**Kick-off: bridge coordinate measuring machine, 500 x 700 x 500 mm**

Subcontract machine shops want to check milled and cast parts beside production. Two shifts will share the machine, lean on it and bump it with parts. It needs a motor-driven bridge measuring machine that stands up to this.

**Measuring**
- Range 500 mm across, 700 mm deep and 500 mm high, at 300 mm/s, reaching full speed within 0.2 s.
- Length error within (4 + L/200) µm, L in mm, to ISO 10360-2, at 18 to 22 °C.
- Workpieces up to 300 kg. A part 600 mm wide must pass through the bridge.
- The vertical axis carries 0.5 kg of probe equipment.

**Site**
- Floor space 1.2 x 1.8 m, ceiling 2.9 m, floor load 850 kg without the workpiece.
- Work surface 700 to 900 mm above the floor.
- Oil mist and dust are normal.
- Compressed air at 6 bar from an 8 mm hose is available, up to 50 litres of free air a minute.

**Fits with**
- Our probe head, 14 mm shank, indexed by hand, and our 19 mm reference sphere.
- Customers' M8 fixtures.
- Our joystick box and separate controller cabinet, which supplies 48 V at 20 A peak, 24 V and 5 V. Nothing above 48 V may reach the machine.

**Safety**
- Emergency stop to IEC 60204-1, category 1.
- No axis may press on a person with more than 200 N.
- If power or air fails at full speed, the vertical axis must not drop and the guideways must not be damaged.

**Making it**
We build 200 a year. We are precision machine builders, but we have no fitters who scrape guideways by hand, and our deburring drum takes pieces only up to 300 mm long.

# The design

**What has to move, and what must not**

The error limit is 6.5 µm at 500 mm, so I count deflection in micrometres. The workpiece may weigh 300 kg, so it should stand still. With a moving table, reaching 300 mm/s in 0.2 s takes 1.5 m/s², and 300 kg then needs 450 N before the table's own mass. That breaks the 200 N limit on pushing a person. A moving bridge I estimate at 72 kg, which needs 108 N.

A cantilever arm would leave the table more open. My beam section has a second moment of about 20 million mm⁴. With 24 kg of carriage and ram in the middle of a 700 mm span, it sags roughly F·L³/48EI = 1.2 µm. The same section as a cantilever sags sixteen times as much, 19 µm. So the bridge gets two legs.

The base is a lapped granite table, 840 x 1,420 x 170 mm, bought finished. At about 565 kg it takes most of the mass allowance, but it stays flat and doesn't rust. Nineteen M8 inserts take fixtures and the sphere.

**Guiding from one edge**

Rolling guides bring friction, and friction under the far leg would twist a bridge that is driven at one side. I use air bearings: 27 pads on films of about 8 µm. The outflowing air also blows dust off the tracks.

Guiding the bridge on both edges of the table fails on temperature. Aluminium and granite differ by about 16 µm per metre and kelvin, so 2 K over 840 mm moves the pads 27 µm, three times the film. Only the right edge guides, therefore. It is cut as a half dovetail. Two pads run on top, two on the side, and two are sprung against the 45° undercut with 450 N each, which gives 450/√2 = 318 N sideways. At peak drive force the off-centre bridge turns with roughly 63 N·m. Over side pads 355 mm apart that is 178 N, so neither side pad lifts. A seventh pad under the left leg carries weight only.

The drive leg alone keeps the bridge square. It is a closed box cast in A356 with 7 mm walls. The left leg is a 60 x 90 tube with milled plugs in its ends.

**Beam, carriage and ram**

The beam is a hollow 6063 extrusion, 942 mm long and about 15 kg; solid granite to the same outline would be about 50 kg. Its front face slopes at 45°, so one face carries the carriage both down and back, and three tracks need grinding where a square beam would need four. Four fixed pads run on the slope and two on the rear; two sprung pads underneath close the loop. Beam and ram are ground, hard anodised and ground again in the coat. That replaces scraping and gives a hard surface if a pad touches. Final alignment is by ball studs with M12 x 1 threads.

The ram is a 60 mm square tube, 940 mm long, in two rings of six pads 256 mm apart. An air cylinder inside it balances the weight: 188 mm² at 0.22 MPa gives 41 N. The piston hangs from a spherical bearing and its rod runs in a floating seal, so neither steers the ram.

**Driving without steering**

A ball screw would push its wobble into a slide that floats on 8 µm. I use toothed belts and read position from scales on table, beam and ram, with 0.1 µm readheads. One drive unit serves all axes: a servo motor, a 3:1 belt stage and a 20-tooth pulley of 5 mm pitch. That gives 100 mm per three motor turns, so 300 mm/s needs only 540 rpm.

A 100 W motor gives 54 N continuously and 162 N at peak. A 50 W motor gives half.
- Y needs 108 N plus chain drag, so 50 W (81 N peak) is too weak.
- X moves 24 kg and needs 36 N, so 50 W is enough.
- Z needs little while balanced, but 100 W can hold the 41 N ram continuously if the balance is lost; 50 W (27 N) can't.

Each long belt is set to 100 N a run. When the bridge sets off forwards from the rear, the 0.4 m of belt to the pulley, in a loop of 2.7 m, loses 108 × 2.3/2.7 = 92 N and stays just taut, as long as chain drag is under 9 N. At the 162 N peak it goes slack; that no tooth jumps then is to be tested. The belt clamp pulls the slide through a 0.8 mm spring-steel leaf.

**When air or power fails**

Z has a power-off brake of 2.2 N·m on the pulley shaft: 2.2/0.0159 = 138 N against 41 N. X and Y have no brake. The controller brakes them at peak force, and Y stops in 0.3 × 72/162 = 0.13 s. After a mains failure the shorted motor windings slow them, and dampers of 25 mm stroke wait at the ends. A 0.75 l receiver behind a check valve loses 1 bar in about 1.2 s at the 36 l/min that pads and balance cylinder take together, so the pads should still float while the slides stop.

**Making 200 a year**

Foot, claws, saddle and drive leg are sand castings with milled seats, since most of their shapes would waste plate. Long constant sections are extrusions. The stand is welded from 80 x 80 x 4 tube. Most flat parts are laser-cut; all pieces over 300 mm, extrusions and castings too, get their edges brushed by hand. Most plastic covers are vacuum-formed ABS with 1° of draft. The carriage cover is too deep for that and is moulded. The two aprons and the ram cover's lid are printed in PA12. Motors, belts, scales, switches, dampers and air units are bought.

**Cables, assembly and service**

Cables and air run through a chain in a trough beside the table, up inside the drive leg, through a second chain behind the beam and over to the carriage. A loop in front of the tower serves the ram. Sockets at the back differ in pole count or key.

The stand is levelled first, then takes the granite and is levelled again. Leg and foot go on as one and the claws hook under the dovetail. Beam, saddle and the bench-built Z unit follow, the last located on dowels. Covers come off with screws, and the sprung claw pads are reached through plugged holes from below. The balance gland's air port is cut to a mark made in its own ram cap, so the two must be replaced as a pair.

**Check against the brief**

- Range: met, with 508 x 708 x 508 mm between the stops. The limit switches trip 2 mm outside it. Over a part 500 mm high the ball has only 4.5 mm to spare, so tall parts need care.
- Speed and acceleration: met on estimated masses; to reach full speed in 0.2 s, Y needs 108 N of its 162 N peak, plus chain drag.
- Length error: to be tested after error mapping. The weak spot is the one-sided guide: a 1 µm change between the side pads becomes 670/355 = 1.9 µm at the far left. The leaf has only 3 mm of free length, so belt wander needs testing too. Temperature sensors on granite, beam, ram and workpiece correct for growth.
- 300 kg: met with the part's centre anywhere in the range. At the left edge the left isolator carries part, granite and bridge, (253 + 245 + 24) × 9.81 = 5.1 kN. With part and bridge in the right front corner, the isolator there carries part, granite, bridge, and trough with Y drive, (370 + 135 + 66 + 9) × 9.81 = 5.7 kN. Isolators of 5 kN would be overloaded at both places, so all three are rated 8 kN; their stiffer rubber passes on more of the floor's vibration. The left one stands 68 mm ahead of the stand's middle. In the middle, a part in the left front corner with the bridge forward would tip the granite onto an anti-tip screw: the right rear isolator would lack 24 kg. As it stands, granite and trough press on that isolator with 184 + 14 kg, part and bridge lift 165 + 6, and 27 kg remain. With part and bridge at the left rear, the right front isolator keeps 135 + 9 − 97 − 20 = 27 kg. The isolators give 4 mm at 8 kN, so the granite sinks at most 2.5 mm over an anti-tip screw, which stands 3 mm clear.
- Leaning and bumps: not shown. With a part in the left front corner, 27 kg of lean on that corner of the table unloads the right rear isolator, and more tips the granite towards an anti-tip screw. What this and a bump do to a reading, and what the covers stand, must be worked out and tested before release.
- 600 mm part: met, 690 mm between the aprons.
- 0.5 kg of probe equipment: met; the balance regulator is reset for it. The ram then weighs 46 N, which takes 46/188 = 0.24 MPa of the 0.40 supplied; the motor holds 54 N and the brake 138 N.
- Space: met, 1,080 x 1,590 x 2,600 mm of 1,200 x 1,800 x 2,900. Mass: met on an estimate of 750 kg of 850.
- Work surface: met, 800 mm, between 700 and 900.
- Air: met on an estimate of 26 l/min for the pads and about 10 through the gaps at the balance cylinder's piston and rod, 36 of the 50 available; to be measured.
- Probe shank, sphere, M8 fixtures, joystick and the 48 V limit: met, with a 14 mm bore, the 19 mm sphere on its post, M8 inserts, a joystick socket and no supply above 48 V. At peak the motors draw 7.8 + 5.8 + 3.9 = 17.5 A of the 20 A.
- Emergency stop: provided for, with a safety relay in the cabinet; to be tested.
- Push: met for steady pressing, 166 N at most. With the balance air lost, the motor's full peak would let the ram and its probe equipment press down with 162 + 46 = 208 N, over the limit. Z's amplifier is therefore held to 120 N, which leaves 120 + 46 = 166 N and still lifts the unbalanced ram. This limit is a setting in the cabinet and must be in before the ram first moves under power. The knock from a moving slide is to be tested. If the carriage overruns and pushes a damper home, its underside comes within 6 mm of an apron, and there only the 81 N limit protects a finger. This stays open: a guard or a shorter damper stroke must keep the 25 mm that ISO 13854 asks for a finger.
- Power or air failure: the brake holds the ram; the slides' run-out on stored air is to be tested.
- Oil mist and dust: pleated covers shield the table's side guide. The tracks on the table top and the beam lie open and rely on the pads' own air; long-term effect to be tested, and if they foul, they need covers or wipers.

design.py (build123d, millimetres) builds the pieces and their assembly, and ends with product, the parts list, where each made piece names the folder of its shop programs. Its other words: bodies: what moves as one, the first standing still; joins: how the copies of a body hold; joints: a tree, each at 0 in the pose drawn; holds_by: the pair that keeps a setting, or hand, or load; stops: copies that meet at the end of a range; couples: gears, screws, belts and cables; cables: drawn only; order: each copy with the way it comes from, and how far; show: about six seconds of the product at work; slings: cloth or cord fast to two bodies; carries: the load of its use; yearly: how many are made in a year; spec: the ratings, loads, sizes and flows of such a product; drives: what moves each axis; tools: tool points with their payload. Part 1 of 5:

FILE: design.py
"""Moving-bridge coordinate measuring machine, 500 x 700 x 500 mm, on 27 air bearings."""

import math
from collections import defaultdict
from contextlib import contextmanager
from typing import NamedTuple

from build123d import *


# Sizes. Heights count from the table top, y from the front of the legs, x from the middle between them.
# A pair is a span from one face to the other; an outline lists corners, each with its radius if it has one.

# Axes
TABLE_HEIGHT = 800
CARRIAGE_X, RAM_Y, RAM_END = 8, -160, 372
X_STROKE, Y_STROKE, Z_STROKE = 500, 700, 500
X_END, Y_END, Z_END = X_STROKE / 2 - CARRIAGE_X, 236, 253  # to the right, back and top of the measuring range, at whose foot the stylus ball is 4.5 over the table
TRIP, OVERTRAVEL = 2, 4  # from each end of the measuring range to the limit switch, and to the damper or buffer
X_RANGE, Y_RANGE, Z_RANGE = ((end - stroke - OVERTRAVEL, end + OVERTRAVEL) for end, stroke in ((X_END, X_STROKE), (Y_END, Y_STROKE), (Z_END, Z_STROKE)))

# Granite
TABLE_X, TABLE_Y = (-420, 420), (-850, 570)
TABLE_T = 170
GUIDE_X = TABLE_X[1]
LIP_DEPTH, LIP_LAND, DOVETAIL, REBATE_X = 120, 12, 42, 335  # half dovetail under the right edge
DOVETAIL_PAD = (GUIDE_X - LIP_LAND - DOVETAIL / 2, DOVETAIL / 2 - LIP_DEPTH)
TOOL_WAY_D, TOOL_WAY_Y = 38, (-549, 400)  # through granite and trough, in line with a claw's preload screw and clear of the stand
INSERT_PITCH, INSERT_ROW, INSERT_REAR, INSERT_ROWS = 240, 128, 232, 7
INSERT_D, INSERT_L, INSERT_SUNK, INSERT_GROOVE = 16, 24, 0.3, (8, 12)

# Stand, from the floor
STAND_X, STAND_Y = (-340, 230), (-480, 200)
LEFT_ISOLATOR_Y = -208  # with 300 kg in either left corner of the measuring range, both right isolators stay loaded
STAND_TUBE, STAND_WALL, STAND_R, STAND_OVERHANG = 80, 4, 8, 50
STAND_PLATE, STAND_PLATE_T = 100, 16
LEVELLER_H, ISOLATOR_H, LOW_RAIL_Z = 50, 40, 160
ANTI_TIP_GAP = 3  # set once the granite has settled on its isolators
STAND_TOP = TABLE_HEIGHT - TABLE_T - ISOLATOR_H - STAND_PLATE_T
STAND_LEG_L = STAND_TOP - STAND_TUBE - LEVELLER_H - STAND_PLATE_T
STAND_WIDE, STAND_LONG = STAND_X[1] - STAND_X[0], STAND_Y[1] - STAND_Y[0]
AIR_PANEL, AIR_PANEL_Z, AIR_PANEL_SCREWS = (630, 250, 3), 350, (-100, 100)
AIR_PANEL_SLOT = 6  # on the right leg the panel has slots so much longer than wide, for the scatter of the welded stand
AIR_UNIT, AIR_UNIT_Z = 50, 50
RECEIVER_D, RECEIVER_L, RECEIVER_AXIS, RECEIVER_FEET, RECEIVER_AT = 73, 240, 42, 120, (-80, -70)
PORT_THREAD, PORT_FITTING_L = (13.16, 1.337), 18  # G1/4

# Way cover
RAIL, RAIL_WALL = 18, 2
WAY_SLOT = 4  # inner rail and trough hang on slots so much longer than wide, for the scatter of the granite's bushes and their own growth with warmth
TROUGH_X, TROUGH_T = (285, 530), 2
WAY_Y = (TABLE_Y[0], 726)
PLEAT_X, PLEAT_Z, PLEATS = (426, 522), (-16, -4), 48
FRONT_PLATE_X, FRONT_PLATE_T = 315, 6
CLEAT, CLEAT_L, CLEAT_Z = 20, 60, -130  # ties the trough's wall to the front plate
REAR_COVER = [(253, -182, 12), (540, -182, 12), (540, 48, 12), (266, 48, 12), (253, 0, 20)]
REAR_COVER_Y, REAR_COVER_EAVE, REAR_FACE_T = (570.5, 729), 10, 3
REAR_FACE_Y, REAR_SILL_Z = 602, 0.5  # over the table the cover stands back, 26 from the heel with the damper pushed home (ISO 13854: 25 for a finger)
REAR_FACE = [(256, 0), (540, 0), (540, 41, 12), (266, 41, 12), (256, 8)]
REAR_COVER_SCREWS = [(279, -20), (279, -157), (400, -150)]
MOTOR_PLATE_X, MOTOR_PLATE_Z, MOTOR_PLATE_T = (257, 415), (-164, -6), 10
MOTOR_PLATE_ARM_Z = (-72, -22)  # carries the rear stop and the trough's wall
SOCKET_PLATE, SOCKET_PLATE_AT, SOCKET_PITCH, SOCKET_WINDOW = (76, 116, 2), (342, -110), 40, 28
JOG_SOCKET, SENSOR_SOCKET, SOCKET_D, SOCKET_L = (490, -70), (450, -70), 20, 16
BULKHEAD_D, BULKHEAD_Z = 14, (-24, 10)

# Air bearings, from the guide face outward
# The jet feeds a hairline V groove round the pad's middle. It holds a tenth as much air as the film, so the film is damped.
# At 0.40 MPa, pads of 60, 50, 40 and 28 carry 720, 415, 300 and 165 N on a film of 0.008, and 1,200, 640, 480 and 260 N on one of 0.005.
# At rest they bear 670, 450, 255 and 130 N at most, and at a drive's peak force 1,050, 510, 340 and 160 N; none is unloaded.
PADS = {60: (90, 22, 7, 0.12), 50: (60, 15, 6, 0.1), 40: (56, 15, 5, 0.1), 28: (48, 15, 4, 0.08)}  # by width: length, height, land outside the groove, groove's depth
FILM, PAD_R, PAD_PORT_Z, JET_D = 0.008, 5, 5, 2
BALL_R, BALL_Z = 4, 13
CUP_ANGLE, CUP_D, CUP_Z, O_RING_CORD, O_RING_GROOVE = 120, 9, 15, 1.5, (10.5, 2)  # an O-ring grips the ball and keeps the pad on it
PIN_D, PIN_X, PIN_Z = 3, 12, 12  # a pin, loose in the pad, keeps it from turning
PAD_ROOM, NEAR_SEAT, HOOK_SEAT, FAR_SEAT = 18, 30, 36, 44
STUD_D, STUD_PITCH, STUD_PROUD, STUD_SLOT, STUD_HEAD = 12, 1, 10, (2, 2.5), (8, 6)
SPRING_Z, STEM_D, STEM_END = (18.5, 21.5), 5, 36
STACKS = {"Disc spring stack": (3, 6, 0.4), "Ram spring stack": (3.5, 6, 0.4), "Claw spring stack": (9, 8, 1)}  # height as set, cones, thickness of a cone: 200, 130 and 450 N
FITTING_L, ELBOW_H, ELBOW_L = 12, 7, 16

# Foot and claws
FOOT_X, FOOT_Y, FOOT_Z = (360, 502), (-118, 301), (PAD_ROOM, FAR_SEAT)
FOOT_WINDOW = ((388, 428), (85, 170))
Y_PAD_ROWS, SIDE_PAD_AHEAD, SIDE_PAD_Z = (-85, 270), 3, -54
TOP_PAD_X, TOP_PAD_Y, FOOT_REBATE = 389, (-99, 257), (422, 24)
CLAW_W, CLAW_SCREW_X = 60, 456
CLAW = [(445, 18), (445, -4, 6), (448, -12, 6), (448, -132, 10), (396, -132, 6), (365, -101, 3), (351.6, -114.4), (387.2, -150, 6), (464, -150, 12), (464, 18)]
TOE_Y, TOE_NOSE, TOE_ROOT = (-150, 40), (35, 48, 1), (127, 130, 14)  # as formed: shoulder height, crown height, lean of the sides
HEEL_Y, HEEL_H = (241, 307), 62
SKIRT_Z = 5
TOE_PROP, HEEL_PROP = (430, -21), (425, 275)  # rubber props under the covers' roofs
COVER_BLOCK, COVER_BLOCK_X, COVER_BLOCK_SCREWS = (30, 55, 10), 484, [(0, 37), (0, 49)]

# Legs
SPAN, BEAM_Z = 700, 805
LEG_X, LEG_WALL, LEG_FLANGE = (SPAN / 2, 508), 7, 16
LEG = [(0, 38), (240, 38), (240, 400, 3000), (159, 810), (0, 810)]  # as cast
LEG_WINDOWS, LEG_SEAT_DEPTH = [((110, 190), (85, 165)), ((80, 150), (400, 470)), ((13, 85), (738, 780))], 98  # carry the core, and let cables and beam screws in
LEG_PANEL_T = 2
CABLE_HOLE_D, FOOT_CABLES, LEG_CABLES = 30, (480, 190), (440, 130)
SUPPORT, SUPPORT_TUBE_WALL, SUPPORT_R = (60, 90), 4, 4
SUPPORT_WALL, END_BORE_R, PLUG_PLAY, LEAD_IN = 3, 6, 0.1, 0.5  # the tube's ends are milled out to this wall for their plugs
LEG_HEAD_H = 45
DOWEL_D, DOWEL_SEAT = 6, 5.98  # 6 m6 pins are pressed into leg and saddle
FOOT_DOWELS = [(378, 60), (485, 30)]
DOWEL_SLOT, DOWEL_SLOT_DEPTH = 1, 12  # in foot, beam and ram housing the first dowel has a reamed hole; the second a slot, so much longer than wide, that points at the first
ACCESS, ACCESS_Z = (60, 30), 57  # for two flat spanners, on the levelling stud and its locknut
SUPPORT_PAD_AHEAD = 10
SUPPORT_TUBE_Y, BEAM_TUBE_HOLE = PADS[50][0] / 2 + ELBOW_H - SUPPORT_PAD_AHEAD, (395, 45)  # air line to the support pad

# Beam
NOSE, RIDGE, BEAM_BACK = (-70, 820), (90, 980), 110
BEAM_X = (-466, 476)
BEAM = [(*NOSE, 1), (0, BEAM_Z), (BEAM_BACK, BEAM_Z, 2), (BEAM_BACK, RIDGE[1], 2), (*RIDGE, 2)]
BEAM_VOID = [(-31, 822, 4), (0, 817, 4), (85, 817, 4), (85, 831, 6), (102, 831, 4), (102, 952, 4), (73, 952, 4), (-31, 848, 4)]
BEAM_END_SCREWS = [(-42, 829), (97, 818), (96, 965)]
END_PLATE_T, END_PLATE_Z = 10, (770.5, 974.5)  # 0.5 clear of the coated tray's floor and roof
END_PLATE = [(-60, 820, 2), (0, 807), (112, 807, 3), (112, 874, 10), (180, 874, 2), (180, END_PLATE_Z[0], 4), (274, END_PLATE_Z[0], 4), (274, END_PLATE_Z[1], 4), (88, END_PLATE_Z[1])]
TRAY_T = 2
TRAY = [(177, 870), (177, 769), (275, 769), (275, 976), (206, 976)]
TRAY_FLOOR, TRAY_ENTRY_Z = 770, 838
TRAY_CLIPS, TRAY_CLIP_Z = (-232, 328), 779
CAP_ENDS, CAP_W = (-505, 575), 100
CAP = [(-77.8, 817.8, 5.5), (172, 764, 30), (282, 764, 8), (282, 983.2, 8), (87.6, 983.2, 6)]
CAP_SCREWS = [(150, 940), (235, 810)]
CAP_UNDER_SCREW = (-428, 45)
CAP_VENTS = [(x, low + z) for x in range(502, 551, 12) for low in (790, 930) for z in (0, 12, 24)]  # in the back of the right cap, for the X motor
CAP_BUSH, APRON_T, APRON_SCREWS = (12, 5, 11.5), 5, [(58, 798.5), (78, 797)]
COVER_T, DIMPLE, TRIM_R, GLUE_LINE = 2.5, 6.5, 4, 0.2
GUARD_S, GUARD_H, GUARD_GROOVES, GUARD_SCREWS, GUARD_SCREW_S = (45, 106), 28, (64, 83), (-329, 399), 52  # s runs up the sloping face from the nose
BLISTER_L = 68
SCALE_BAR, SCALE_BAR_Y, SCALE_BAR_L = 12, 5, 684

# Carriage
SADDLE_W, SADDLE_Z, SADDLE_Y = 170, (787, 1004), (-100, 154)
SADDLE = [(-100, 787), (-80, 787), (-80, 853, 8), (58, 991, 8), (140, 991, 8), (140, 830, 8), (134, 818, 8), (134, 787), (154, 787), (154, 1004), (51.8, 1004), (-100, 852.2)]
SHELF_W, SHELF = 100, [(-100, 920), (-74, 920, 4), (-66, 925, 4), (-42, 925, 4), (-42, 906), (-9, 939), (-66, 939, 4), (-74, 948, 4), (-100, 948)]
X_PAD_X, X_PAD_S, X_PAD_REAR_Z, (X_PAD_UNDER_X, X_PAD_UNDER_Y) = 68, (23, 190), 890, (30, 52)
CLOSING_W, CLOSING_T, CLOSING_SCREW_X, SADDLE_NOTCH_Z = 120, 12, 48, 808  # below the beam the carriage is narrower, and clears the legs with a damper pushed home
HOUSING, HOUSING_WALL, HOUSING_Z = 120, 12, (742, 1046)
HOUSING_ROWS = (815, 934)
HOUSING_SCREWS, HOUSING_DOWELS = [(x, z) for x in (-39, 39) for z in HOUSING_ROWS], [(0, z) for z in HOUSING_ROWS]
Z_PAD_LEVELS, Z_PAD_PAIR = (760, 1016), 14.5
Z_MANIFOLD_Z, Z_TUBE_PITCH, ELBOW_HOLE = 893, 10, 12
TOWER_T, TOWER_FRONT, TOWER_Z = 5, 12, (950, 1782)
TOWER_NOTCH_Y, TOWER_NOTCH_Z, TOWER_NOTCH_R = 54, 1722, 6
SEAT_STOCK = 0.5  # the dies leave so much on the housing's sides and inside the tower's flanges, to be milled off
TOWER_SEAT_W, TOWER_SEAT_Z, TOWER_SEAT_R = HOUSING + 0.1, 1185, 10  # milled between the flanges, for the housing and the Z idler
ROD_BRACKET, ROD_BRACKET_X = (80, 40, 8), (-14, 36)
LOOP_ARM_Y, LOOP_ARM_W, LOOP_ARM_T, LOOP_Y, LOOP_Z, CLIP_BORE = (-70, 56), 20, 4, -62, (1180, 1356), 7

# Carriage covers, from the ram's axis, but the saddle cover's y from the front of the legs
HOOD_X, HOOD_EDGE_R, HOOD_BLEND = (-98, 170), 19, 10
HOOD = [(-105, 739), (-20, 709.5, 30), (226, 709.5), (226, 964), (112, 955, 60), (-105, 838, 24)]  # out to the parting of its mould
HOOD_BACK, HOOD_CHIN, HOOD_LIP = 205, (140, 800), 16
HOOD_GAP, HOOD_SCREWS = 6, [(x, y) for x in (-54, 54) for y in (22, 54)]
RAM_COVER_X, RAM_COVER_Y, RAM_COVER_R, RAM_COVER_T = (-79, 99), (-80, 107), 40, 1.5
RAM_COVER_Z = (852, 1788)
RAM_COVER_REAR_Z, RAM_BACK_T, RAM_BACK_Z, RAM_LID_H = 940, 2, (1044, 1777), 12
SADDLE_COVER_X, SADDLE_COVER_Y, SADDLE_COVER_Z = (-94.5, 99), (-52.5, 188), (950, 1043)
SADDLE_COVER_TRIM = [(12, 930), (210, 930), (210, 986), (68, 986, 10)]  # clears the beam, its pads and the tray
SADDLE_COVER_SCREWS = [(-55, 138), (55, 138)]

# Ram, from its lower end, but the piston's height from the table top
RAM, RAM_TUBE_WALL, RAM_L = 60, 5, 940
RAM_WALL, RAM_LEAD_IN = 4.5, 1.5  # the wall where the ends are milled out for their plugs; the chamfer that parts the pads
RAM_CAP_T, RAM_CAP_EAR, RAM_SPIGOT, ADAPTER_H = 20, 58, 18, 32
PROBE_LEAD = (18, -18)
BALANCE_BORE, BALANCE_D, BALANCE_L, PISTON_Z, ROD_D = 16, 20, 550, 1052, 4
GLAND_D, GLAND_H, GLAND_THREAD, GLAND_SOCKET = 27, 13, (24, 1), 14
GLAND_PORT_TAP, GLAND_PORT_DRILL = 5, 10  # depths of the M5 air port, which opens at its full width into the chamber round the rod
SEAL, SEAL_FLOAT, GLAND_LID = (12, 2), 1, (18, 2.4)  # across and thick; the seal follows the rod so far to each side
SHANK_D, SHANK_L = 14, 30  # probe head shank
HEAD_D, HEAD_RING_Z, TILT_Z, PROBE_L, STYLUS_L, RUBY_D = 42, (-31, -21), -52, 30, 37, 3

# Belt drives. 20 : 60 teeth of 3 mm pitch, then 20 teeth of 5 mm pitch: 100 mm in three motor turns.
# A motor's peak pulls the short belt with 100 N at most, of 120 allowed. The long belts are set to 100 N a run.
PULLEY_TEETH, BELT_PITCH, PULLEY_D, GROOVE_D, GROOVE_DEPTH, TOOTH_TIP_R = 20, 5, 30.7, 3.2, 2.2, 0.5  # HTD 5M
PINION_TEETH, PINION_D, WHEEL_TEETH, WHEEL_D, MOTOR_OFFSET = 20, 18.3, 60, 56.5, 56.8  # 3GT
BELT_N, BELT_W, BELT_T = 13, 9, 1.7
BELT_BACK = PULLEY_D / 2 + BELT_T
BELT_SQUEEZE = 0.3  # a clamp's jaw presses so far into the belt before its heel seats
BELT_CENTRES = {"X": 950, "Y": 1300, "Z": 630}
X_BELT_S, Y_BELT_Z, Z_IDLER_Z = 78, -100, 1065
BLOCK_X, BLOCK_Y, BLOCK_Z, BLOCK_BOSS, BLOCK_ARM_T, BLOCK_SCREW_X = (-84, 26), (-30, 22), (-60, -30), 26, 10, 20
SHAFT_D, JOURNAL_D, TAIL_D, SHAFT_Z, FLAT_DEPTH = 10, 12, 8, (-92, 6), 0.5
SHAFT_FLATS = {TAIL_D: (SHAFT_Z[0], -83), SHAFT_D: (-21, -7)}
CLIP_D, CLIP_T = (9, 18.5), 1.1
CLIP_GROOVE = (BLOCK_Z[0] - CLIP_T - 0.1, BLOCK_Z[0])
BEARING_D, BEARING_W, BEARING_FLANGE = 28, 8, (30.5, 1.5)  # F6001
BEARING_SEAT = BEARING_D + 0.02  # G7: a slip fit, with retaining compound
WHEEL_Z, WHEEL_HUB, PULLEY_Z, WHEEL_SCREW_Z, PULLEY_SCREW_Z = (-27.5, -20), -14, (-6, 6), -17, -10.8
FLANGE_D, FLANGE_T = 36, 1.5
MOTOR, MOTOR_PILOT, MOTOR_PCD, MOTOR_SHAFT, MOTOR_L = 40, 30, 46, 6, {50: 75, 100: 92}
MOTOR_SLIDE = 1  # sets the reduction belt's tension
BRAKE_D, BRAKE_L, BRAKE_PCD = 45, 24, 38
IDLER_PLATE_X, IDLER_PLATE_W, IDLER_PLATE_T, IDLER_SLOTS = (-10, 62), 20, 6, (28, 48)
IDLER_TOP = 20.5
TENSION_X, TENSION_H, JACK_Z = (68, 82), 10, 3.8
ANCHOR, ANCHOR_Y, ANCHOR_Z, MOUNT_Z = (40, 40, 6), (36, 60), 6, 38
LEAF_X, LEAF_Y, LEAF_Z, LEAF_T, LEAF_SCREWS = (8, 38), (24, 54), ANCHOR_Z + ANCHOR[2], 0.8, (-10, 10)
CLAMP_X, CLAMP_Y, CLAMP_Z, CLAMP_SCREW_Z = LEAF_X, (11.4, 23, 33), (7, 18, 24), 21

STOP_ANGLE, STOP_W, STOP_BACK, READER_ANGLE, READER_BRACKET_W = (50, 50, 8), 58, 60, (50, 30, 6), 26
# From 300 mm/s the dampers stop the bridge with 135 N and the carriage with 45 N, less than their drives' peak
DAMPER_THREAD, DAMPER_L, DAMPER_STROKE, DAMPER_CAP, DAMPER_Y = (14, 1.5), 120, 25, 4, -9
# From full speed the ram sinks 4 into the lower buffer, within the stylus's overtravel, and 2.5 into the upper, where the gland leaves it 7
BUFFER_H, BUFFER_STUD = {15: 15, 25: 20}, {15: 5, 25: 6}  # by diameter
X_STOP_Z, Y_STOP_Z = 922, (-50, -44)
SWITCH_Y, SWITCH_L, SWITCH_GAP = 12, {"Inductive switch": 40, "Magnetic switch": 60}, 1.5
MAGNET_D, MAGNET_H, MAGNET_RANGE = 8, 5, 29  # 1.5 mT at that range
SCALE_W, SCALE_T, SCALE_L = 8, 0.2, {"X": 604, "Y": 800, "Z": 690}
SENSOR, WORK_SENSOR, WORK_SENSOR_AT = (20, 10, 6), (24, 12), (340, -780)
READHEAD_X, READHEAD_Y, READHEAD_Z = (-18, 18), (-12, 4), (1, PAD_ROOM)
Z_SCALE_Y, Z_SCALE_START, Z_READ_Z, Z_SWITCHES, Z_DOGS = -22, 191, 992, (755, 1020), (108, 917)
SCALE_CLAMP, DOG = (38, 10, 3), (40, 10, 4)
CHAIN_D, CHAIN_R, CHAIN_Z, CHAIN_SCREWS = 26, 54, 18, [(-12, 0), (-26, 0)]
Y_CHAIN_X, Y_CHAIN_ENDS, Y_CHAIN_BEND = 494, (-20, 110), -180
X_CHAIN_Y, X_CHAIN_ENDS, X_CHAIN_BEND = 226, (21, 21), -145
CHAIN_RISE = 2 * (CHAIN_R + CHAIN_Z)
CHAIN_POST = (20, 30, FOOT_Z[0] + TABLE_T - CHAIN_RISE)
CHAIN_ARM, CHAIN_ARM_X = [(155, 960), (155, TRAY_FLOOR + CHAIN_RISE + 1), (246, TRAY_FLOOR + CHAIN_RISE + 1)], (22, 58)
MANIFOLD, MANIFOLD_PORTS, LONG_MANIFOLD = (64, 24, 16), (-15, -5, 5, 15), (90, 22, 14)
MANIFOLD_SCREWS = [(-25, 7), (25, -7)]
BOARD, BOARD_LIFT = (80, 60, 1.6), 12
BOARD_HOLES = [(x, y) for x in (-36, 36) for y in (-26, 26)]
BOARD_PLUGS = {"J1": (0, 23), "J2": (-14, 9), "J3": (14, 9), "J4": (-26, -24), "J5": (-14.5, -24), "J6": (-3, -24), "J7": (8.5, -24), "J8": (18.5, -24), "J9": (27.5, -24),
               "J10": (33, 17), "J11": (33, 10.5), "J12": (33, 4)}

# On the table
SPHERE_BASE, SPHERE_BASE_D, SPHERE_BASE_H = (100, 52), 88, 14
SPHERE_POST, SPHERE_SCREW = (-10, 8), (11, -8)
POST_D, POST_H, STEM_BAR, SPHERE_STEM_L, SPHERE_D = 26, 92, 10, 64, 19
SPIGOT_L, RELIEF = 10, 2.5  # threaded ends
JOG_AT, JOG_TURN, JOG_W, JOG_L, JOG_H = (62, -423), 9.5, 72, 200, 50
JOG_DIAL_Y, JOG_STOP_Y = -88, -166

DRAFT, SHUT_OFF = 1, 3  # lean of a moulded wall, and of the faces on which a mould's halves shut
PITCH = {3: 0.5, 4: 0.7, 5: 0.8, 6: 1, 8: 1.25, 16: 2}
CLEARANCE = {3: 3.4, 4: 4.5, 5: 5.5, 6: 6.6, 8: 9}
CAP_HEAD = {3: (5.5, 3, 2.5), 4: (7, 4, 3), 5: (8.5, 5, 4), 6: (10, 6, 5), 8: (13, 8, 6)}  # ISO 4762: across, high, key
BUTTON_HEAD = {3: (5.7, 1.65, 2), 4: (7.6, 2.2, 2.5), 5: (9.5, 2.75, 3), 6: (10.5, 3.3, 4)}  # ISO 7380
NUT = {4: (7, 3.2), 8: (13, 4), 12: (18, 6), 14: (17, 4), 16: (24, 8), 20: (24, 4)}  # across flats, high
CLINCH_HOLE = 5.4  # for an M4 self-clinching nut
STANDARD = {"Cap screw": "ISO4762", "Button screw": "ISO7380", "Set screw": "ISO4026"}

EAST, WEST, REAR, FRONT, UP, DOWN = (Vector(v) for v in ((1, 0, 0), (-1, 0, 0), (0, 1, 0), (0, -1, 0), (0, 0, 1), (0, 0, -1)))
CUT = Mode.SUBTRACT


# Features that the pieces share. Each works on the part that is being built.


class Bore(NamedTuple):
    """A drilled hole: mouth, direction, diameter and depth; with a pitch it is tapped that deep and drilled on to `core`."""

    at: tuple
    way: tuple
    d: float
    depth: float
    pitch: float = 0
    core: float = 0
    through: bool = False
    reamed: bool = False


class Slot(NamedTuple):
    """A slot: the middle of its mouth, its direction into the piece and along itself, its width, the distance between its ends' centres, and its depth."""

    at: Vector
    way: Vector
    along: Vector
    width: float
    travel: float
    depth: float


def about(size, centre=0):
    return (centre - size / 2, centre + size / 2)


def middle(span):
    return (span[0] + span[1]) / 2


def oblong(x, y, r=0):
    return [(x[0], y[0], r), (x[1], y[0], r), (x[1], y[1], r), (x[0], y[1], r)]


def sketch_of(outline):
    """The face inside an outline."""
    with BuildSketch() as sketch:
        corners = [p[:2] for p in outline]
        Polygon(*(corners if turning(outline) > 0 else corners[::-1]), align=None)
        for x, y, r in (p for p in outline if len(p) > 2 and p[2] > 0):
            fillet(sketch.vertices().sort_by_distance((x, y, 0))[0], r)
    return sketch.sketch


def turning(outline):
    return math.copysign(1, sum(a[0] * b[1] - b[0] * a[1] for a, b in zip(outline, outline[1:] + outline[:1])))


def inset(outline, wall, sides=None):
    """The outline one wall further in: all round, or only on the sides that start at the given corners."""
    moved, hand, count = [], turning(outline), len(outline)
    for k, b in enumerate(outline):
        u, v = (Vector(q[0] - p[0], q[1] - p[1]).normalized() for p, q in ((outline[k - 1], b), (b, outline[(k + 1) % count])))
        before, after = (wall * (sides is None or side % count in sides) for side in (k - 1, k))
        bend = hand * u.cross(v).Z
        corner = Vector(b[:2]) + (v * before - u * after) / bend
        r = b[2] if len(b) > 2 else 0
        moved.append((corner.X, corner.Y, max(r - min(before, after, key=abs) * math.copysign(1, bend), 0.5) if r else 0))
    return moved


def prism(axis, outline, span, mode=Mode.ADD):
    """An outline extruded along an axis. It is drawn in y z for X, in x z for Y, in x y for Z."""
    plane = {"X": Plane.YZ.offset(min(span)), "Y": Plane.XZ.offset(-max(span)), "Z": Plane.XY.offset(min(span))}[axis]
    return extrude(plane * sketch_of(outline), abs(span[1] - span[0]), dir=plane.z_dir, mode=mode)


def drafted(axis, outline, parting, end, mode=Mode.ADD, angle=DRAFT):
    """A cast prism, which narrows from its parting to its end."""
    planes = [{"X": Plane.YZ.offset(v), "Y": Plane.XZ.offset(-v), "Z": Plane.XY.offset(v)}[axis] for v in (parting, end)]
    narrow = inset(outline, abs(end - parting) * math.tan(math.radians(angle)))
    return loft([planes[0] * sketch_of(outline), planes[1] * sketch_of(narrow)], ruled=True, mode=mode)


def faced(at, way):
    """Mills away all that lies beyond a plane."""
    with Locations(Plane(at, z_dir=way)):
        Box(3000, 3000, 60, align=(Align.CENTER, Align.CENTER, Align.MIN), mode=CUT)


def block(x, y, z, mode=Mode.ADD):
    with Locations((middle(x), middle(y), middle(z))):
        Box(abs(x[1] - x[0]), abs(y[1] - y[0]), abs(z[1] - z[0]), mode=mode)


def rod(d, at, way, length, mode=Mode.ADD):
    with Locations(Plane(at, z_dir=way)):
        Cylinder(d / 2, length, align=(Align.CENTER, Align.CENTER, Align.MIN), mode=mode)


def disc(d, z, mode=Mode.ADD):
    rod(d, (0, 0, z[0]), UP, z[1] - z[0], mode)


def hexagon(flats, z, mode=Mode.ADD):
    r = flats / math.sqrt(3)
    prism("Z", [(r * math.cos(k * math.pi / 3), r * math.sin(k * math.pi / 3)) for k in range(6)], z, mode)


def turned(profile, mode=Mode.ADD):
    """A profile of (diameter, z) corners, revolved about Z."""
    revolve(Plane.XZ * sketch_of([(p[0] / 2, *p[1:]) for p in profile]), Axis.Z, mode=mode)


def folded(axis, path, t, span):
    """Sheet of thickness t along a path, its middle line. The inside radius is t unless a corner gives its own."""
    sides = []
    for side in (1, -1):
        edge = []
        for k, p in enumerate(path):
            ways = [Vector(b[0] - a[0], b[1] - a[1]).normalized() for a, b in zip(path[max(k - 1, 0):], path[max(k, 1):k + 2])]
            u, v = ways[0], ways[-1]
            corner = Vector(p[:2]) + UP.cross(u + v) * (side * t / 2 / (1 + u.dot(v)))
            inside = p[2] if len(p) > 2 else t
            edge.append((corner.X, corner.Y, 0 if len(ways) == 1 else inside + t * (side * u.cross(v).Z < 0)))
        sides += edge[::side]
    prism(axis, sides, span)


def angle_section(size, corner=(0, 0), signs=(1, 1)):
    a, b, t = size
    return [(corner[0] + signs[0] * u, corner[1] + signs[1] * v) for u, v in ((0, 0), (a, 0), (a, t), (t, t), (t, b), (0, b))]


def box_tube(size, wall, r, z):
    outline = oblong(about(size[0]), about(size[1]), r)
    prism("Z", outline, z)
    prism("Z", oblong(about(size[0] - 2 * wall), about(size[1] - 2 * wall), max(r - wall, 0)), z, CUT)


def belt_grooves(d, teeth, width, depth, z):
    with BuildSketch(Plane.XY.offset(z[0])) as grooves:
        with PolarLocations(d / 2 - depth + width, teeth):
            SlotOverall(2 * width, width)
    extrude(grooves.sketch, z[1] - z[0], mode=CUT)


def drill(holes):
    cutters = []
    for hole in holes:
        plane = Plane(hole.at, z_dir=hole.way)
        cutters.append(Solid.make_cylinder(hole.d / 2, hole.depth + 0.3 * hole.through, plane))
        if hole.core:
            cutters.append(Solid.make_cylinder((hole.d - hole.pitch) / 2, hole.core, plane))
    add(cutters, mode=CUT)


def cut_slots(*slots):
    for slot in slots:
        with BuildSketch(Plane(slot.at, x_dir=slot.along, z_dir=slot.way)) as outline:
            SlotCenterToCenter(slot.travel, slot.width)
        extrude(outline.sketch, slot.depth, mode=CUT)


# The build, step by step. Each step places copies, and each screwed joint marks its holes on both of its pieces.
# All set screws, the screws of the drives and the ball piston go in with medium thread locker

PLACES, BODIES, HOLES = defaultdict(list), defaultdict(list), defaultdict(list)
JOINS, JOINTS, COUPLES, STOPS, DRIVES, STEPS, GROUPS = [], [], [], [], [], [[]], []


def facing(origin, z, x):
    return Plane(origin, x_dir=x, z_dir=z).location


def spot(frame, *point):
    return (frame * Pos(*point)).position


def heading(frame, way):
    return spot(frame, *way) - frame.position


def plain(vector):
    return tuple(round(v, 4) + 0.0 for v in vector)


def frame_of(copy):
    piece, _, number = copy.rpartition("-")
    return PLACES[piece][int(number) - 1]


def body_of(copy):
    return next(body for body, copies in BODIES.items() if copy in copies)


def place(piece, frame, body):
    PLACES[piece].append(frame)
    BODIES[body].append(f"{piece}-{len(PLACES[piece])}")
    return BODIES[body][-1]


def put(copies, *moves):
    """One step of the order; the moves lead from the copies' place outward."""
    way = {"path": [plain(m) for m in moves]} if len(moves) > 1 else {"from": plain(moves[0].normalized()), "travel": round(moves[0].length)} if moves else {}
    STEPS[-1].append({"put": copies, **way})


def fit(piece, frame, body, *moves, **joined):
    """Places a copy and puts it in; glue=copy, weld=[copies] and the like join it."""
    copy = place(piece, frame, body)
    put([copy], *moves)
    JOINS.extend([copy, other, how] for how, others in joined.items() for other in ([others] if isinstance(others, str) else others))
    return copy


@contextmanager
def aside(name, *moves):
    """What is built on the bench and then put in as one."""
    GROUPS.append(name)
    name += f" {GROUPS.count(name)}"
    STEPS.append([])
    yield
    steps = STEPS.pop()
    STEPS[-1].append({"group": name, "steps": steps})
    put(["@" + name], *moves)


def mark(copy, face, spots, d, depth, **kind):
    """Holes that go into a copy from a face, against the face's z."""
    local = frame_of(copy).inverse() * face
    holes = HOLES[copy.rpartition("-")[0]]
    for x, y in spots:
        hole = Bore(plain(spot(local, x, y, 0)), plain(heading(local, DOWN)), d, depth, **kind)
        if not any(math.dist(hole.at, other.at) < 0.01 and hole.d == other.d for other in holes):
            holes.append(hole)


def tap(copy, face, spots, d, reach, wall=0, pitch=0):
    """Tapped through a wall, or blind: 2 pitches past the screw's tip and drilled 3 more."""
    pitch = pitch or PITCH[d]
    depth = wall or math.ceil(reach + 2 * pitch)
    mark(copy, face, spots, d, depth, pitch=pitch, core=0 if wall else depth + math.ceil(3 * pitch), through=bool(wall))


def screw(piece, top, under, face, spots, grip, wall=0, moves=()):
    """Screws through `top` (None: its holes are slots or bought) into `under`. The two meet on the face, whose z points to the heads."""
    d, length = (int(v) for v in piece.rpartition("M")[2].split("x"))
    if top:
        mark(top, face * Pos(0, 0, grip), spots, CLEARANCE[d], grip, through=True)
    tap(under, face, spots, d, length - grip, wall)
    put([place(piece, face * Pos(x, y, grip), body_of(under)) for x, y in spots], heading(face, UP) * (length + (2 if moves else 15)), *moves)


def clinch(sheet, face, spots, t=2):
    """Self-clinching nuts, pressed into the back of a sheet whose front is the face."""
    mark(sheet, face, spots, CLINCH_HOLE, t, through=True)
    return [fit("Clinch nut", face * Pos(x, y, -t), body_of(sheet), heading(face, DOWN) * 30, press=sheet) for x, y in spots]


def screw_to_nuts(piece, top, nuts, grip, t=2, moves=()):
    for nut in nuts:
        face = frame_of(nut) * Pos(0, 0, t)
        if top:
            mark(top, face * Pos(0, 0, grip), [(0, 0)], CLEARANCE[4], grip, through=True)
        fit(piece, face * Pos(0, 0, grip), body_of(nut), heading(face, UP) * (10 if moves else 20), *moves)


def lock(hub, face, wall, piece="Set screw M3x5"):
    """A set screw through a hub's wall, down to the flat or shank on which the face lies."""
    d, length = (int(v) for v in piece.rpartition("M")[2].split("x"))
    tap(hub, face * Pos(0, 0, wall), [(0, 0)], d, 0, wall + 0.5)
    return fit(piece, face * Pos(0, 0, length), body_of(hub), heading(face, UP) * 25)


def lock_twice(hub, frame):
    """One set screw on the drive shaft's flat, and one a quarter turn on."""
    lock(hub, frame * facing(REAR * (SHAFT_D / 2 - FLAT_DEPTH), REAR, EAST), 5.5)
    lock(hub, frame * facing(EAST * (SHAFT_D - 0.03) / 2, EAST, REAR), 5.1)


def air_pad(width, face, body, *moves, elbow=False):
    """A pad with its jet, O-ring and fitting, which points along the face's x; an elbow turns on along its z. Gives the fitting's mouth."""
    port = face * facing((PADS[width][0] / 2, 0, PAD_PORT_Z), EAST, UP)
    with aside("air pad", *moves):
        pad = fit(f"Air pad {width}", face, body)
        fit("Jet", face, body, heading(face, DOWN) * 10, press=pad)
        fit("Pad O-ring", face * Pos(0, 0, BALL_Z), body, heading(face, UP) * 20)
        tap(pad, port, [(0, 0)], 5, 3)
        fit("Air elbow" if elbow else "Air fitting", port, body, heading(port, UP) * 15)
    return port * (facing((ELBOW_L, 0, ELBOW_H), EAST, UP) if elbow else Pos(0, 0, FITTING_L))


def adjuster(holder, face, seat, wall, piece):
    """The pad's pin; a ball stud, or a plunger on a stack of disc springs; and the locknut."""
    body, out, outside = body_of(holder), heading(face, UP), face * Pos(0, 0, seat)
    mark(holder, outside, [(PIN_X, 0)], PIN_D, wall, through=True)
    fit(f"Spring pin {seat - PIN_Z}", face * Pos(PIN_X, 0, PIN_Z), body, out * (seat - PIN_Z + 2), press=holder)
    tap(holder, outside, [(0, 0)], STUD_D, 0, wall, STUD_PITCH)
    if piece in STACKS:
        with aside("preloader", out * 40):
            fit("Plunger", face, body)
            fit(piece, face, body, out * 20)
            fit("Preload screw", face * Pos(0, 0, SPRING_Z[0] + STACKS[piece][0] - SPRING_Z[1]), body, out * 20)
    else:
        fit(piece, face, body, out * 45)
    fit("Locknut M12", outside, body, out * 20)


def drive_unit(axis, frame, watts, mount, wall):
    """Motor, 3 : 1 belt reduction and drive pulley in one block. The frame lies on the pulley's axis in the long belt's middle plane."""
    body, shaft_body, rotor_body = body_of(mount), f"{axis} pulley", f"{axis} rotor"
    out, motor_at = heading(frame, UP), frame * Pos(-MOTOR_OFFSET, 0, BLOCK_Z[1] - BLOCK_ARM_T)

    def bearing(z, way):
        """Pressed onto the shaft by its inner ring."""
        seat = frame * facing((0, 0, z), way, EAST)
        outer, inner = place("Bearing outer ring", seat, body), place("Bearing inner ring", seat, shaft_body)
        put([outer, inner], out * -80)
        JOINS.extend([[outer, housing, "glue"], [shaft, inner, "press"]])

    with aside("drive unit", heading(frame, REAR) * 120):
        housing = fit("Drive block", frame, body)
        with aside("drive shaft", out * 90):
            shaft = fit("Drive shaft", frame, shaft_body)
            bearing(BLOCK_Z[1], DOWN)
        bearing(BLOCK_Z[0], UP)
        fit("Shaft clip", frame * Pos(0, 0, BLOCK_Z[0] - CLIP_T), shaft_body, heading(frame, WEST) * 20)
        wheel = fit("Reduction wheel", frame, shaft_body, out * 50)
        lock_twice(wheel, frame * Pos(0, 0, WHEEL_SCREW_Z))
        pulley = fit("Drive pulley", frame, shaft_body, out * 40)
        lock_twice(pulley, frame * Pos(0, 0, PULLEY_SCREW_Z))
        nose = frame * Pos(0, 0, SHAFT_Z[1])
        screw("Button screw M4x8", fit("Pulley flange", nose, shaft_body, out * 20), shaft, nose, [(0, 0)], FLANGE_T)
        with aside("motor", out * -60):
            motor = [place(f"Motor {watts} W", motor_at, body), place(f"Motor shaft {watts} W", motor_at, rotor_body)]
            put(motor)
            pinion = fit("Motor pinion", frame * Pos(-MOTOR_OFFSET, 0, 0), rotor_body, out * 30)
            lock(pinion, frame * facing((-MOTOR_OFFSET, MOTOR_SHAFT / 2 - FLAT_DEPTH, WHEEL_SCREW_Z), REAR, EAST), 5.5)
        bolts = [(x, -x) for x in about(MOTOR_PCD / math.sqrt(2))]
        mark(housing, motor_at * Pos(0, 0, BLOCK_ARM_T), bolts, CLEARANCE[4] + MOTOR_SLIDE, BLOCK_ARM_T, through=True)
        screw("Button screw M4x16", None, motor[0], motor_at, bolts, BLOCK_ARM_T)
        belt = place("Reduction belt", frame, body)
        STEPS[-1].append({"put": [belt], "in_place": "wound"})  # an endless belt, slipped over its slackened wheels
        if axis == "Z":
            back = frame * facing((0, 0, BLOCK_Z[0]), DOWN, WEST)
            brake = [place("Brake", back, body), place("Brake hub", back, shaft_body)]
            put(brake, out * -50)
            screw("Cap screw M3x30", brake[0], housing, back, [(x, 0) for x in about(BRAKE_PCD)], BRAKE_L)
            lock(brake[1], back * facing((0, TAIL_D / 2 - FLAT_DEPTH, BRAKE_L + 4), REAR, EAST), 5.5)
    screw("Cap screw M5x60", housing, mount, frame * facing((0, BLOCK_Y[0], middle(BLOCK_Z)), REAR, EAST), [(-BLOCK_SCREW_X, 0), (BLOCK_SCREW_X, 0)], BLOCK_Y[1] - BLOCK_Y[0], wall)
    JOINTS.extend({"name": name, "type": "hinge", "on": body, "moves": name, "at": plain(at.position), "axis": plain(out)} for name, at in ((shaft_body, frame), (rotor_body, motor_at)))
    COUPLES.append({"follows": rotor_body, "drive": shaft_body, "between": [pinion, wheel], "belt": belt})
    # 3000 rpm motors: 0.16 and 0.32 N m, times 3, over the pulley's 15.9 mm, at 90%; three times that at peak, but Z's amplifier is held to 120 N
    newtons = round(0.9 * watts / (100 * math.pi) * WHEEL_TEETH / PINION_TEETH * 2000 * math.pi / (PULLEY_TEETH * BELT_PITCH))
    DRIVES.append({"joint": axis, "by": motor, "rated": newtons, "peak": 120 if axis == "Z" else 3 * newtons, "speed": 300, "brake": axis == "Z"})
    return pulley, motor_at * facing((0, MOTOR / 2 + 11, 10 - MOTOR_L[watts]), REAR, EAST)


def long_belt(axis, frame, pulley, guide, wall=0):
    """Idler, tensioner and belt. The frame lies on the guide face under the drive pulley, its x pointing away from the idler."""
    body, out, at = body_of(guide), heading(frame, UP), frame * Pos(-BELT_CENTRES[axis], 0, 0)
    with aside("idler", out * 40):
        plate = fit("Idler plate", at, body)
        idler = [place("Idler hub", at, body), place("Idler wheel", at, f"{axis} idler")]
        put(idler, out * 30)
        screw("Button screw M5x20", None, plate, at * Pos(0, 0, IDLER_PLATE_T), [(0, 0)], IDLER_TOP - IDLER_PLATE_T, IDLER_PLATE_T)
    screw("Cap screw M5x12", None, guide, at, [(x, 0) for x in IDLER_SLOTS], IDLER_PLATE_T, wall)
    with aside("tensioner", out * 40):
        tensioner = fit("Tension block", at, body)
        jack = at * facing((TENSION_X[1], 0, JACK_Z), EAST, REAR)
        tap(tensioner, jack, [(0, 0)], 4, 0, TENSION_X[1] - TENSION_X[0])
        fit("Set screw M4x20", jack, body, heading(jack, UP) * 30)
    screw("Cap screw M3x16", tensioner, guide, at, [(middle(TENSION_X), y) for y in (-6, 6)], TENSION_H, wall)
    belt = place(f"{axis} belt", frame, body)
    STEPS[-1].append({"put": [belt], "in_place": "wound"})  # an endless belt, slipped over its slackened wheels
    JOINTS.append({"name": f"{axis} idler", "type": "hinge", "on": body, "moves": f"{axis} idler", "at": plain(at.position), "axis": plain(out)})
    COUPLES.append({"follows": f"{axis} idler", "drive": f"{axis} pulley", "between": [idler[1], pulley], "belt": belt})


def belt_clamp(axis, frame, pulley, slide):
    """Anchor, flexure leaf and clamp. The frame lies on the guide face under the belt's middle, in the slide's end face."""
    body, out, side = body_of(slide), heading(frame, UP), heading(frame, REAR)
    leaf_face = frame * Pos(middle(LEAF_X), 0, LEAF_Z)
    with aside("belt anchor", *([side * 3, out * 120] if axis == "Y" else [heading(frame, EAST) * 15, side * 120])):
        anchor = fit("Belt anchor", frame, body)
        leaf = fit("Flexure leaf", frame * Pos(0, 0, LEAF_Z), body, out * 50)
        screw("Cap screw M4x6", leaf, anchor, leaf_face, [(x, LEAF_Y[1] - 5) for x in LEAF_SCREWS], LEAF_T, ANCHOR[2])
        clamp = fit("Belt clamp", frame, body, out * -30)
        screw("Cap screw M3x6", leaf, clamp, leaf_face, [(x, LEAF_Y[0] + 5) for x in LEAF_SCREWS], LEAF_T, 5)
    screw("Cap screw M4x14", anchor, slide, frame * facing((0, middle(ANCHOR_Y), MOUNT_Z), EAST, REAR), [(-6, 0), (6, 0)], ANCHOR[2])
    jaw = fit("Clamp jaw", frame, body, side * -3, heading(frame, EAST) * 20, *([out * 30, side * 120] if axis == "Z" else [out * 50]))
    screw("Cap screw M3x12", clamp, jaw, frame * facing((middle(CLAMP_X), BELT_BACK, CLAMP_SCREW_Z), REAR, EAST), [(-8, 0), (8, 0)], CLAMP_Y[1] - BELT_BACK, BELT_BACK - CLAMP_Y[0],
          [heading(frame, EAST) * 5, out * 120] if axis == "Y" else [])
    sense = -round(out.dot(heading(frame_of(pulley), UP)))
    COUPLES.insert(0, {"follows": f"{axis} pulley", "drive": axis, "ratio": sense * 360 / (PULLEY_TEETH * BELT_PITCH), "between": [pulley, clamp], "belt": f"{axis} belt-1"})


def buffer(d, holder, face, wall=0):
    tap(holder, face, [(0, 0)], BUFFER_STUD[d], 8, wall)
    return fit(f"Buffer {d}", face, body_of(holder), heading(face, UP) * 30)


def limit_switch(piece, holder, face, wall, reach):
    """A proximity switch that goes in from the face, its tip `reach` beyond it. Gives the place where its lead leaves."""
    body, out = body_of(holder), heading(face, UP)
    tap(holder, face, [(0, 0)], 8, 0, wall, 1)
    fit(piece, face * Pos(0, 0, -reach), body, out * 45)
    fit("Locknut M8", face, body, out * 30)
    return face * Pos(0, 0, SWITCH_L[piece] - reach)


def damper_and_switch(holder, frame, front, wall):
    """The frame lies on the guide face under the damper's tip, its x pointing away from the slide, to the holder's `front`. The switch stands back further than the damper gives."""
    body, out, set_back = body_of(holder), heading(frame, EAST), MAGNET_RANGE - (OVERTRAVEL - TRIP)
    damper_face, switch_face = (frame * facing((front + wall, y, MOUNT_Z), EAST, UP) for y in (DAMPER_Y, SWITCH_Y))
    tap(holder, damper_face, [(0, 0)], DAMPER_THREAD[0], 0, wall, DAMPER_THREAD[1])
    damper = fit("Damper", damper_face * Pos(0, 0, -front - wall), body, out * 80)
    fit("Damper nut", damper_face, body, out * 90)
    return damper, limit_switch("Magnetic switch", holder, switch_face, wall, front + wall - set_back)


def end_stop(guide, frame, wall=0):
    """Damper and switch on a bracket of their own."""
    with aside("end stop", heading(frame, UP) * 60):
        bracket = fit("Stop bracket", frame * Pos(STOP_BACK, 0, 0), body_of(guide))
        stop = damper_and_switch(bracket, frame, STOP_BACK, STOP_ANGLE[2])
    screw("Cap screw M5x16", bracket, guide, frame_of(bracket), [(20, y) for y in about(STOP_W - 12)], STOP_ANGLE[2], wall)
    return stop


def temperature_sensor(holder, face, *moves):
    """Bonded on with heat-conducting epoxy. Gives the place where its lead leaves, along the face's x."""
    fit("Temperature sensor", face, body_of(holder), *moves, glue=holder)
    return face * facing((SENSOR[0] / 2, 0, SENSOR[2] / 2), EAST, UP)


def magnet(slide, frame, end):
    """Sunk in the slide's end face, opposite the switch of the stop that it meets at `end`."""
    face = frame * facing((-abs(end), SWITCH_Y, MOUNT_Z), EAST, UP)
    mark(slide, face, [(0, 0)], MAGNET_D + 0.1, MAGNET_H)
    fit("Switch magnet", face, body_of(slide), heading(face, UP) * 20, glue=slide)


def junction_board(holder, face, wall):
    body, out = body_of(holder), heading(face, UP)
    tap(holder, face, BOARD_HOLES, 3, 5, wall)
    posts = [place("Board standoff", face * Pos(x, y, 0), body) for x, y in BOARD_HOLES]
    put(posts, out * 30)
    board = fit("Junction board", face * Pos(0, 0, BOARD_LIFT), body, out * 40)
    for post, hole in zip(posts, BOARD_HOLES):
        screw("Cap screw M3x6", None, post, frame_of(board), [hole], BOARD[2])
    return frame_of(board)


def chain_end(nuts, face, *moves):
    fit("Chain end", face, body_of(nuts[0]), *moves)
    screw_to_nuts("Button screw M4x8", None, nuts, 4, moves=moves if len(moves) > 1 else ())


def spacers(holder, face, spots, length, wall=0):
    tap(holder, face, spots, 5, 5, wall)
    posts = [place(f"Spacer {length}", face * Pos(x, y, 0), body_of(holder)) for x, y in spots]
    put(posts, heading(face, UP) * 30)
    return [(post, frame_of(post) * Pos(0, 0, length)) for post in posts]


def screw_to_spacers(cover, posts, t=COVER_T):
    for post, end in posts:
        screw("Button screw M5x10", cover, post, end, [(0, 0)], t)


def socket(piece, holder, face, wall):
    body, out = body_of(holder), heading(face, UP)
    d, nut = (BULKHEAD_D, "Bulkhead nut") if piece == "Air bulkhead" else (SOCKET_D, "Socket nut")
    mark(holder, face, [(0, 0)], d + 0.5, wall, through=True)
    fit(piece, face, body, out * 30)
    fit(nut, face * Pos(0, 0, -wall - NUT[d][1]), body, out * -30)
    return face


TABLE = Pos(0, 0, TABLE_HEIGHT)
CARRIAGE = TABLE * Pos(CARRIAGE_X, 0, 0)
QUILL = CARRIAGE * Pos(0, RAM_Y, 0)
RAM_AT = QUILL * Pos(0, 0, RAM_END)
SLOPE = Pos(0, *NOSE) * Rot(45, 0, 0)
GUIDE = TABLE * facing((GUIDE_X, 0, 0), EAST, REAR)

# 1. The stand: MIG fillet welds
stand_x, stand_y = middle(STAND_X), middle(STAND_Y)
rail_z, leg_z = STAND_TOP - STAND_TUBE / 2, LEVELLER_H + STAND_PLATE_T
with aside("stand"):
    top_rails = [fit("Stand top rail", facing((STAND_X[0], stand_y, rail_z), FRONT, EAST), "base")]
    ties = [fit("Stand cross rail", facing((stand_x, y, rail_z), EAST, REAR), "base", UP * 100, weld=top_rails[0]) for y in STAND_Y]
    top_rails.append(fit("Stand top rail", facing((STAND_X[1], stand_y, rail_z), FRONT, EAST), "base", EAST * 100, weld=ties))
    stand_legs = {(x, y): fit("Stand leg", Pos(x, y, leg_z + STAND_LEG_L / 2), "base", DOWN * 100, weld=rail) for x, rail in zip(STAND_X, top_rails) for y in STAND_Y}
    for y in STAND_Y:
        fit("Stand cross rail", facing((stand_x, y, LOW_RAIL_Z), EAST, REAR), "base", DOWN * 200, weld=[stand_legs[x, y] for x in STAND_X])
    for x in STAND_X:
        fit("Stand side rail", facing((x, stand_y, LOW_RAIL_Z), FRONT, EAST), "base", DOWN * 200, weld=[stand_legs[x, y] for y in STAND_Y])
    soles = [fit("Stand plate", Pos(x, y, LEVELLER_H), "base", DOWN * 50, weld=leg) for (x, y), leg in stand_legs.items()]
    supports = [(0, LEFT_ISOLATOR_Y), (1, STAND_Y[0]), (1, STAND_Y[1]), (0, STAND_Y[0]), (0, STAND_Y[1])]
    seats = [fit("Stand plate", Pos(STAND_X[side], y, STAND_TOP), "base", UP * 50, weld=top_rails[side]) for side, y in supports]
    tap(seats[0], frame_of(seats[0]) * Pos(0, 0, STAND_PLATE_T), [(0, 0)], 16, 0, STAND_PLATE_T)
    mark(top_rails[0], Pos(STAND_X[0], 0, STAND_TOP), [(0, y) for y in (*STAND_Y, LEFT_ISOLATOR_Y)], 18, STAND_WALL, through=True)
    for tube in ("Stand leg-1", "Stand cross rail-1", "Stand side rail-1"):  # a vent in each closed tube
        mark(tube, frame_of(tube) * facing(FRONT * STAND_TUBE / 2, FRONT, EAST), [(0, 0)], 6, STAND_WALL, through=True)
    for x, rail in zip(STAND_X, top_rails):
        for y, way in zip(STAND_Y, (FRONT, REAR)):
            fit("Tube plug", facing(Vector(x, y, rail_z) + way * STAND_OVERHANG, way, EAST), "base", way * 30, press=rail)
    for sole in soles:
        with aside("levelling foot", DOWN * 60):
            fit("Levelling foot", frame_of(sole) * Pos(0, 0, -LEVELLER_H), "base")
            fit("Locknut M16", frame_of(sole) * Pos(0, 0, -NUT[16][1]), "base", UP * 60)
isolators = [fit("Isolator", frame_of(seat) * Pos(0, 0, STAND_PLATE_T), "base", UP * 60) for seat in seats[:3]]
for seat in seats[3:]:
    with aside("anti-tip screw", UP * 60):
        fit("Anti-tip screw", frame_of(seat) * Pos(0, 0, STAND_PLATE_T + ISOLATOR_H - ANTI_TIP_GAP - 10), "base")
        fit("Locknut M16", frame_of(seat) * Pos(0, 0, STAND_PLATE_T), "base", DOWN * 60)

# 2. Air preparation, on the back of the stand
panel_face = facing((stand_x, STAND_Y[1] + STAND_TUBE / 2, AIR_PANEL_Z), REAR, WEST)
air_units = {}

with aside("air panel", REAR * 100):
    air_panel = fit("Air panel", panel_face, "base")
    for k, unit in enumerate(("Water separator", "Fine filter", "Air regulator", "Air valve", "Pressure switch", "Check valve")):
        air_units[unit] = panel_face * Pos((4 - k) * AIR_UNIT, AIR_UNIT_Z, AIR_PANEL[2])
        screw("Button screw M5x10", air_panel, fit(unit, air_units[unit], "base", REAR * 80), air_units[unit] * Rot(180, 0, 0), [(-15, 15), (15, -15)], AIR_PANEL[2])
    receiver = panel_face * Pos(*RECEIVER_AT, AIR_PANEL[2])
    screw("Button screw M5x10", air_panel, fit("Air receiver", receiver, "base", REAR * 80), receiver * Rot(180, 0, 0), [(x, y) for x in about(RECEIVER_FEET) for y in about(52)], AIR_PANEL[2])
    air_ports = [air_units[unit] * facing((way + UP) * AIR_UNIT / 2, way, UP) for unit, way in (("Water separator", EAST), ("Check valve", WEST))]
    air_ports += [receiver * facing(way * RECEIVER_L / 2 + UP * RECEIVER_AXIS, way, UP) for way in (WEST, EAST)]
    for port, unit in zip(air_ports, ("Water separator", "Check valve", "Air receiver", "Air receiver")):
        tap(f"{unit}-1", port, [(0, 0)], PORT_THREAD[0], 8, pitch=PORT_THREAD[1])
        fit("Inlet fitting" if unit == "Water separator" else "Outlet fitting", port, "base", heading(port, UP) * 30)
for x, drilled in zip(STAND_X, (air_panel, None)):
    screw("Button screw M4x8", drilled, stand_legs[x, STAND_Y[1]], panel_face, [(stand_x - x, z) for z in AIR_PANEL_SCREWS], AIR_PANEL[2], STAND_WALL)

# 3. The granite, with the Y scale, drive and stops
granite = fit("Granite table", TABLE, "base", UP * 200, rests=isolators)
INSERTS = [(INSERT_PITCH * k, INSERT_REAR - INSERT_ROW * row) for row in range(INSERT_ROWS) for k in ((-0.5, 0.5) if row % 2 else (-1, 0, 1))]
INSERTS.append((SPHERE_BASE[0] + SPHERE_SCREW[0], SPHERE_BASE[1] + SPHERE_SCREW[1]))
inserts = [place("Table insert", TABLE * Pos(x, y, -INSERT_SUNK - INSERT_L), "base") for x, y in INSERTS]
put(inserts, UP * 40)
tap(inserts[0], frame_of(inserts[0]) * Pos(0, 0, INSERT_L), [(0, 0)], 8, 0, INSERT_L)
JOINS.extend([insert, granite, "glue"] for insert in inserts)

y_read = Y_PAD_ROWS[1] - CLAW_W / 2 - 30
y_scale = GUIDE * Pos(y_read + middle(Y_RANGE), Y_BELT_Z + middle(READHEAD_Y), 0)
fit("Y scale", y_scale, "base", EAST * 30, glue=granite)
fit("Scale clamp", y_scale * Pos((SCALE_L["Y"] + SCALE_CLAMP[0]) / 2, 0, 0), "base", EAST * 30, glue=granite)
y_sensor = temperature_sensor(granite, TABLE * facing((REBATE_X, middle(TABLE_Y), Y_BELT_Z), EAST, REAR), EAST * 10, DOWN * 100)
table_back = TABLE * facing((0, TABLE_Y[1], 0), REAR, WEST)
motor_plate = fit("Y motor plate", TABLE * Pos(0, TABLE_Y[1], 0), "base", REAR * 40)
screw("Cap screw M6x20", motor_plate, granite, table_back, [(-295, -25), (-355, -25), (-305, -95), (-305, -130)], MOTOR_PLATE_T)
base_board = junction_board(motor_plate, table_back * Pos(-305, -110, MOTOR_PLATE_T) * Rot(0, 0, -90), MOTOR_PLATE_T)
y_belt = GUIDE * Pos(TABLE_Y[1] + MOTOR_PLATE_T - BLOCK_Y[0], Y_BELT_Z, 0)
y_pulley, y_motor = drive_unit("Y", y_belt * Pos(0, 0, BELT_N) * Rot(0, 0, -90), 100, motor_plate, MOTOR_PLATE_T)
long_belt("Y", y_belt, y_pulley, granite)
y_ends = [GUIDE * Pos(row + side * CLAW_W / 2 + end, z, 0) * Rot(0, 0, 90 - 90 * side) for row, end, z, side in zip(Y_PAD_ROWS, Y_RANGE, Y_STOP_Z, (-1, 1))]
y_stops = [end_stop(granite, y_ends[0]), damper_and_switch(motor_plate, y_ends[1], TABLE_Y[1] - y_ends[1].position.Y, MOTOR_PLATE_T)]

# 4. The drive leg on its foot, and the claws that hook under the dovetail
top_faces = [TABLE * facing((TOP_PAD_X, y, 0), UP, way) for y, way in zip(TOP_PAD_Y, (REAR, FRONT))]
top_ports = [air_pad(60, face, "bridge", UP * 40) for face in top_faces]
foot_top, foot_under = TABLE * Pos(0, 0, FOOT_Z[1]), TABLE * facing((0, 0, FOOT_Z[0]), DOWN, REAR)
foot_t, over_pads = FOOT_Z[1] - FOOT_Z[0], FOOT_Z[1] - FOOT_REBATE[1]
with aside("drive leg", UP * 100):
    leg = fit("Drive leg", TABLE, "bridge")
    for x, y in FOOT_DOWELS:
        mark(leg, foot_top * Pos(x, y, 0) * Rot(180, 0, 0), [(0, 0)], DOWEL_SEAT, LEG_FLANGE + 6, through=True, reamed=True)
        fit("Dowel", foot_top * Pos(x, y, -10), "bridge", DOWN * 30, press=leg)
    foot = fit("Bearing foot", TABLE, "bridge", DOWN * 80)
    mark(foot, foot_top, FOOT_DOWELS[:1], DOWEL_D, foot_t, through=True, reamed=True)
    for x, rows, grip in ((376, (25, 190), over_pads), (450, (25, 215), foot_t)):
        screw("Cap screw M8x40", foot, leg, foot_under * Pos(0, 0, -foot_t), [(y, x) for y in rows], grip, LEG_FLANGE + 6)
    for holder, z, t in ((foot, 0, foot_t), (leg, -foot_t, LEG_FLANGE + 6)):
        mark(holder, foot_under * Pos(0, 0, z), [FOOT_CABLES[::-1]], CABLE_HOLE_D, t, through=True)
    y_manifold = TABLE * facing((452, 62, FOOT_Z[0]), DOWN, EAST)
    with aside("manifold", DOWN * 40):
        manifold = fit("Manifold", y_manifold, "bridge")
        fit("Blanking plug", y_manifold * facing((MANIFOLD_PORTS[1], MANIFOLD[1] / 2, MANIFOLD[2] / 2), REAR, EAST), "bridge", FRONT * 20, press=manifold)  # the port's collet grips it
    screw("Cap screw M4x20", manifold, foot, y_manifold, MANIFOLD_SCREWS, MANIFOLD[2] - 4)
    hanger = TABLE * facing((Y_CHAIN_X, Y_CHAIN_ENDS[1], FOOT_Z[0] - CHAIN_POST[2]), DOWN, FRONT)
    post = fit("Chain post", hanger * Pos(middle([x for x, _ in CHAIN_SCREWS]), 0, -CHAIN_POST[2]) * Rot(0, 0, 90), "bridge", DOWN * 40)
    mark(post, hanger, CHAIN_SCREWS, CLEARANCE[4], CHAIN_POST[2], through=True)
    fit("Chain end", hanger, "bridge", DOWN * 40)
    screw("Cap screw M4x55", None, foot, hanger * Pos(0, 0, -CHAIN_POST[2]), CHAIN_SCREWS, CHAIN_POST[2] + 4)
for face in top_faces:
    adjuster(foot, face, FAR_SEAT, over_pads, "Long ball stud")

claws, side_ports, under_ports = [], [], []
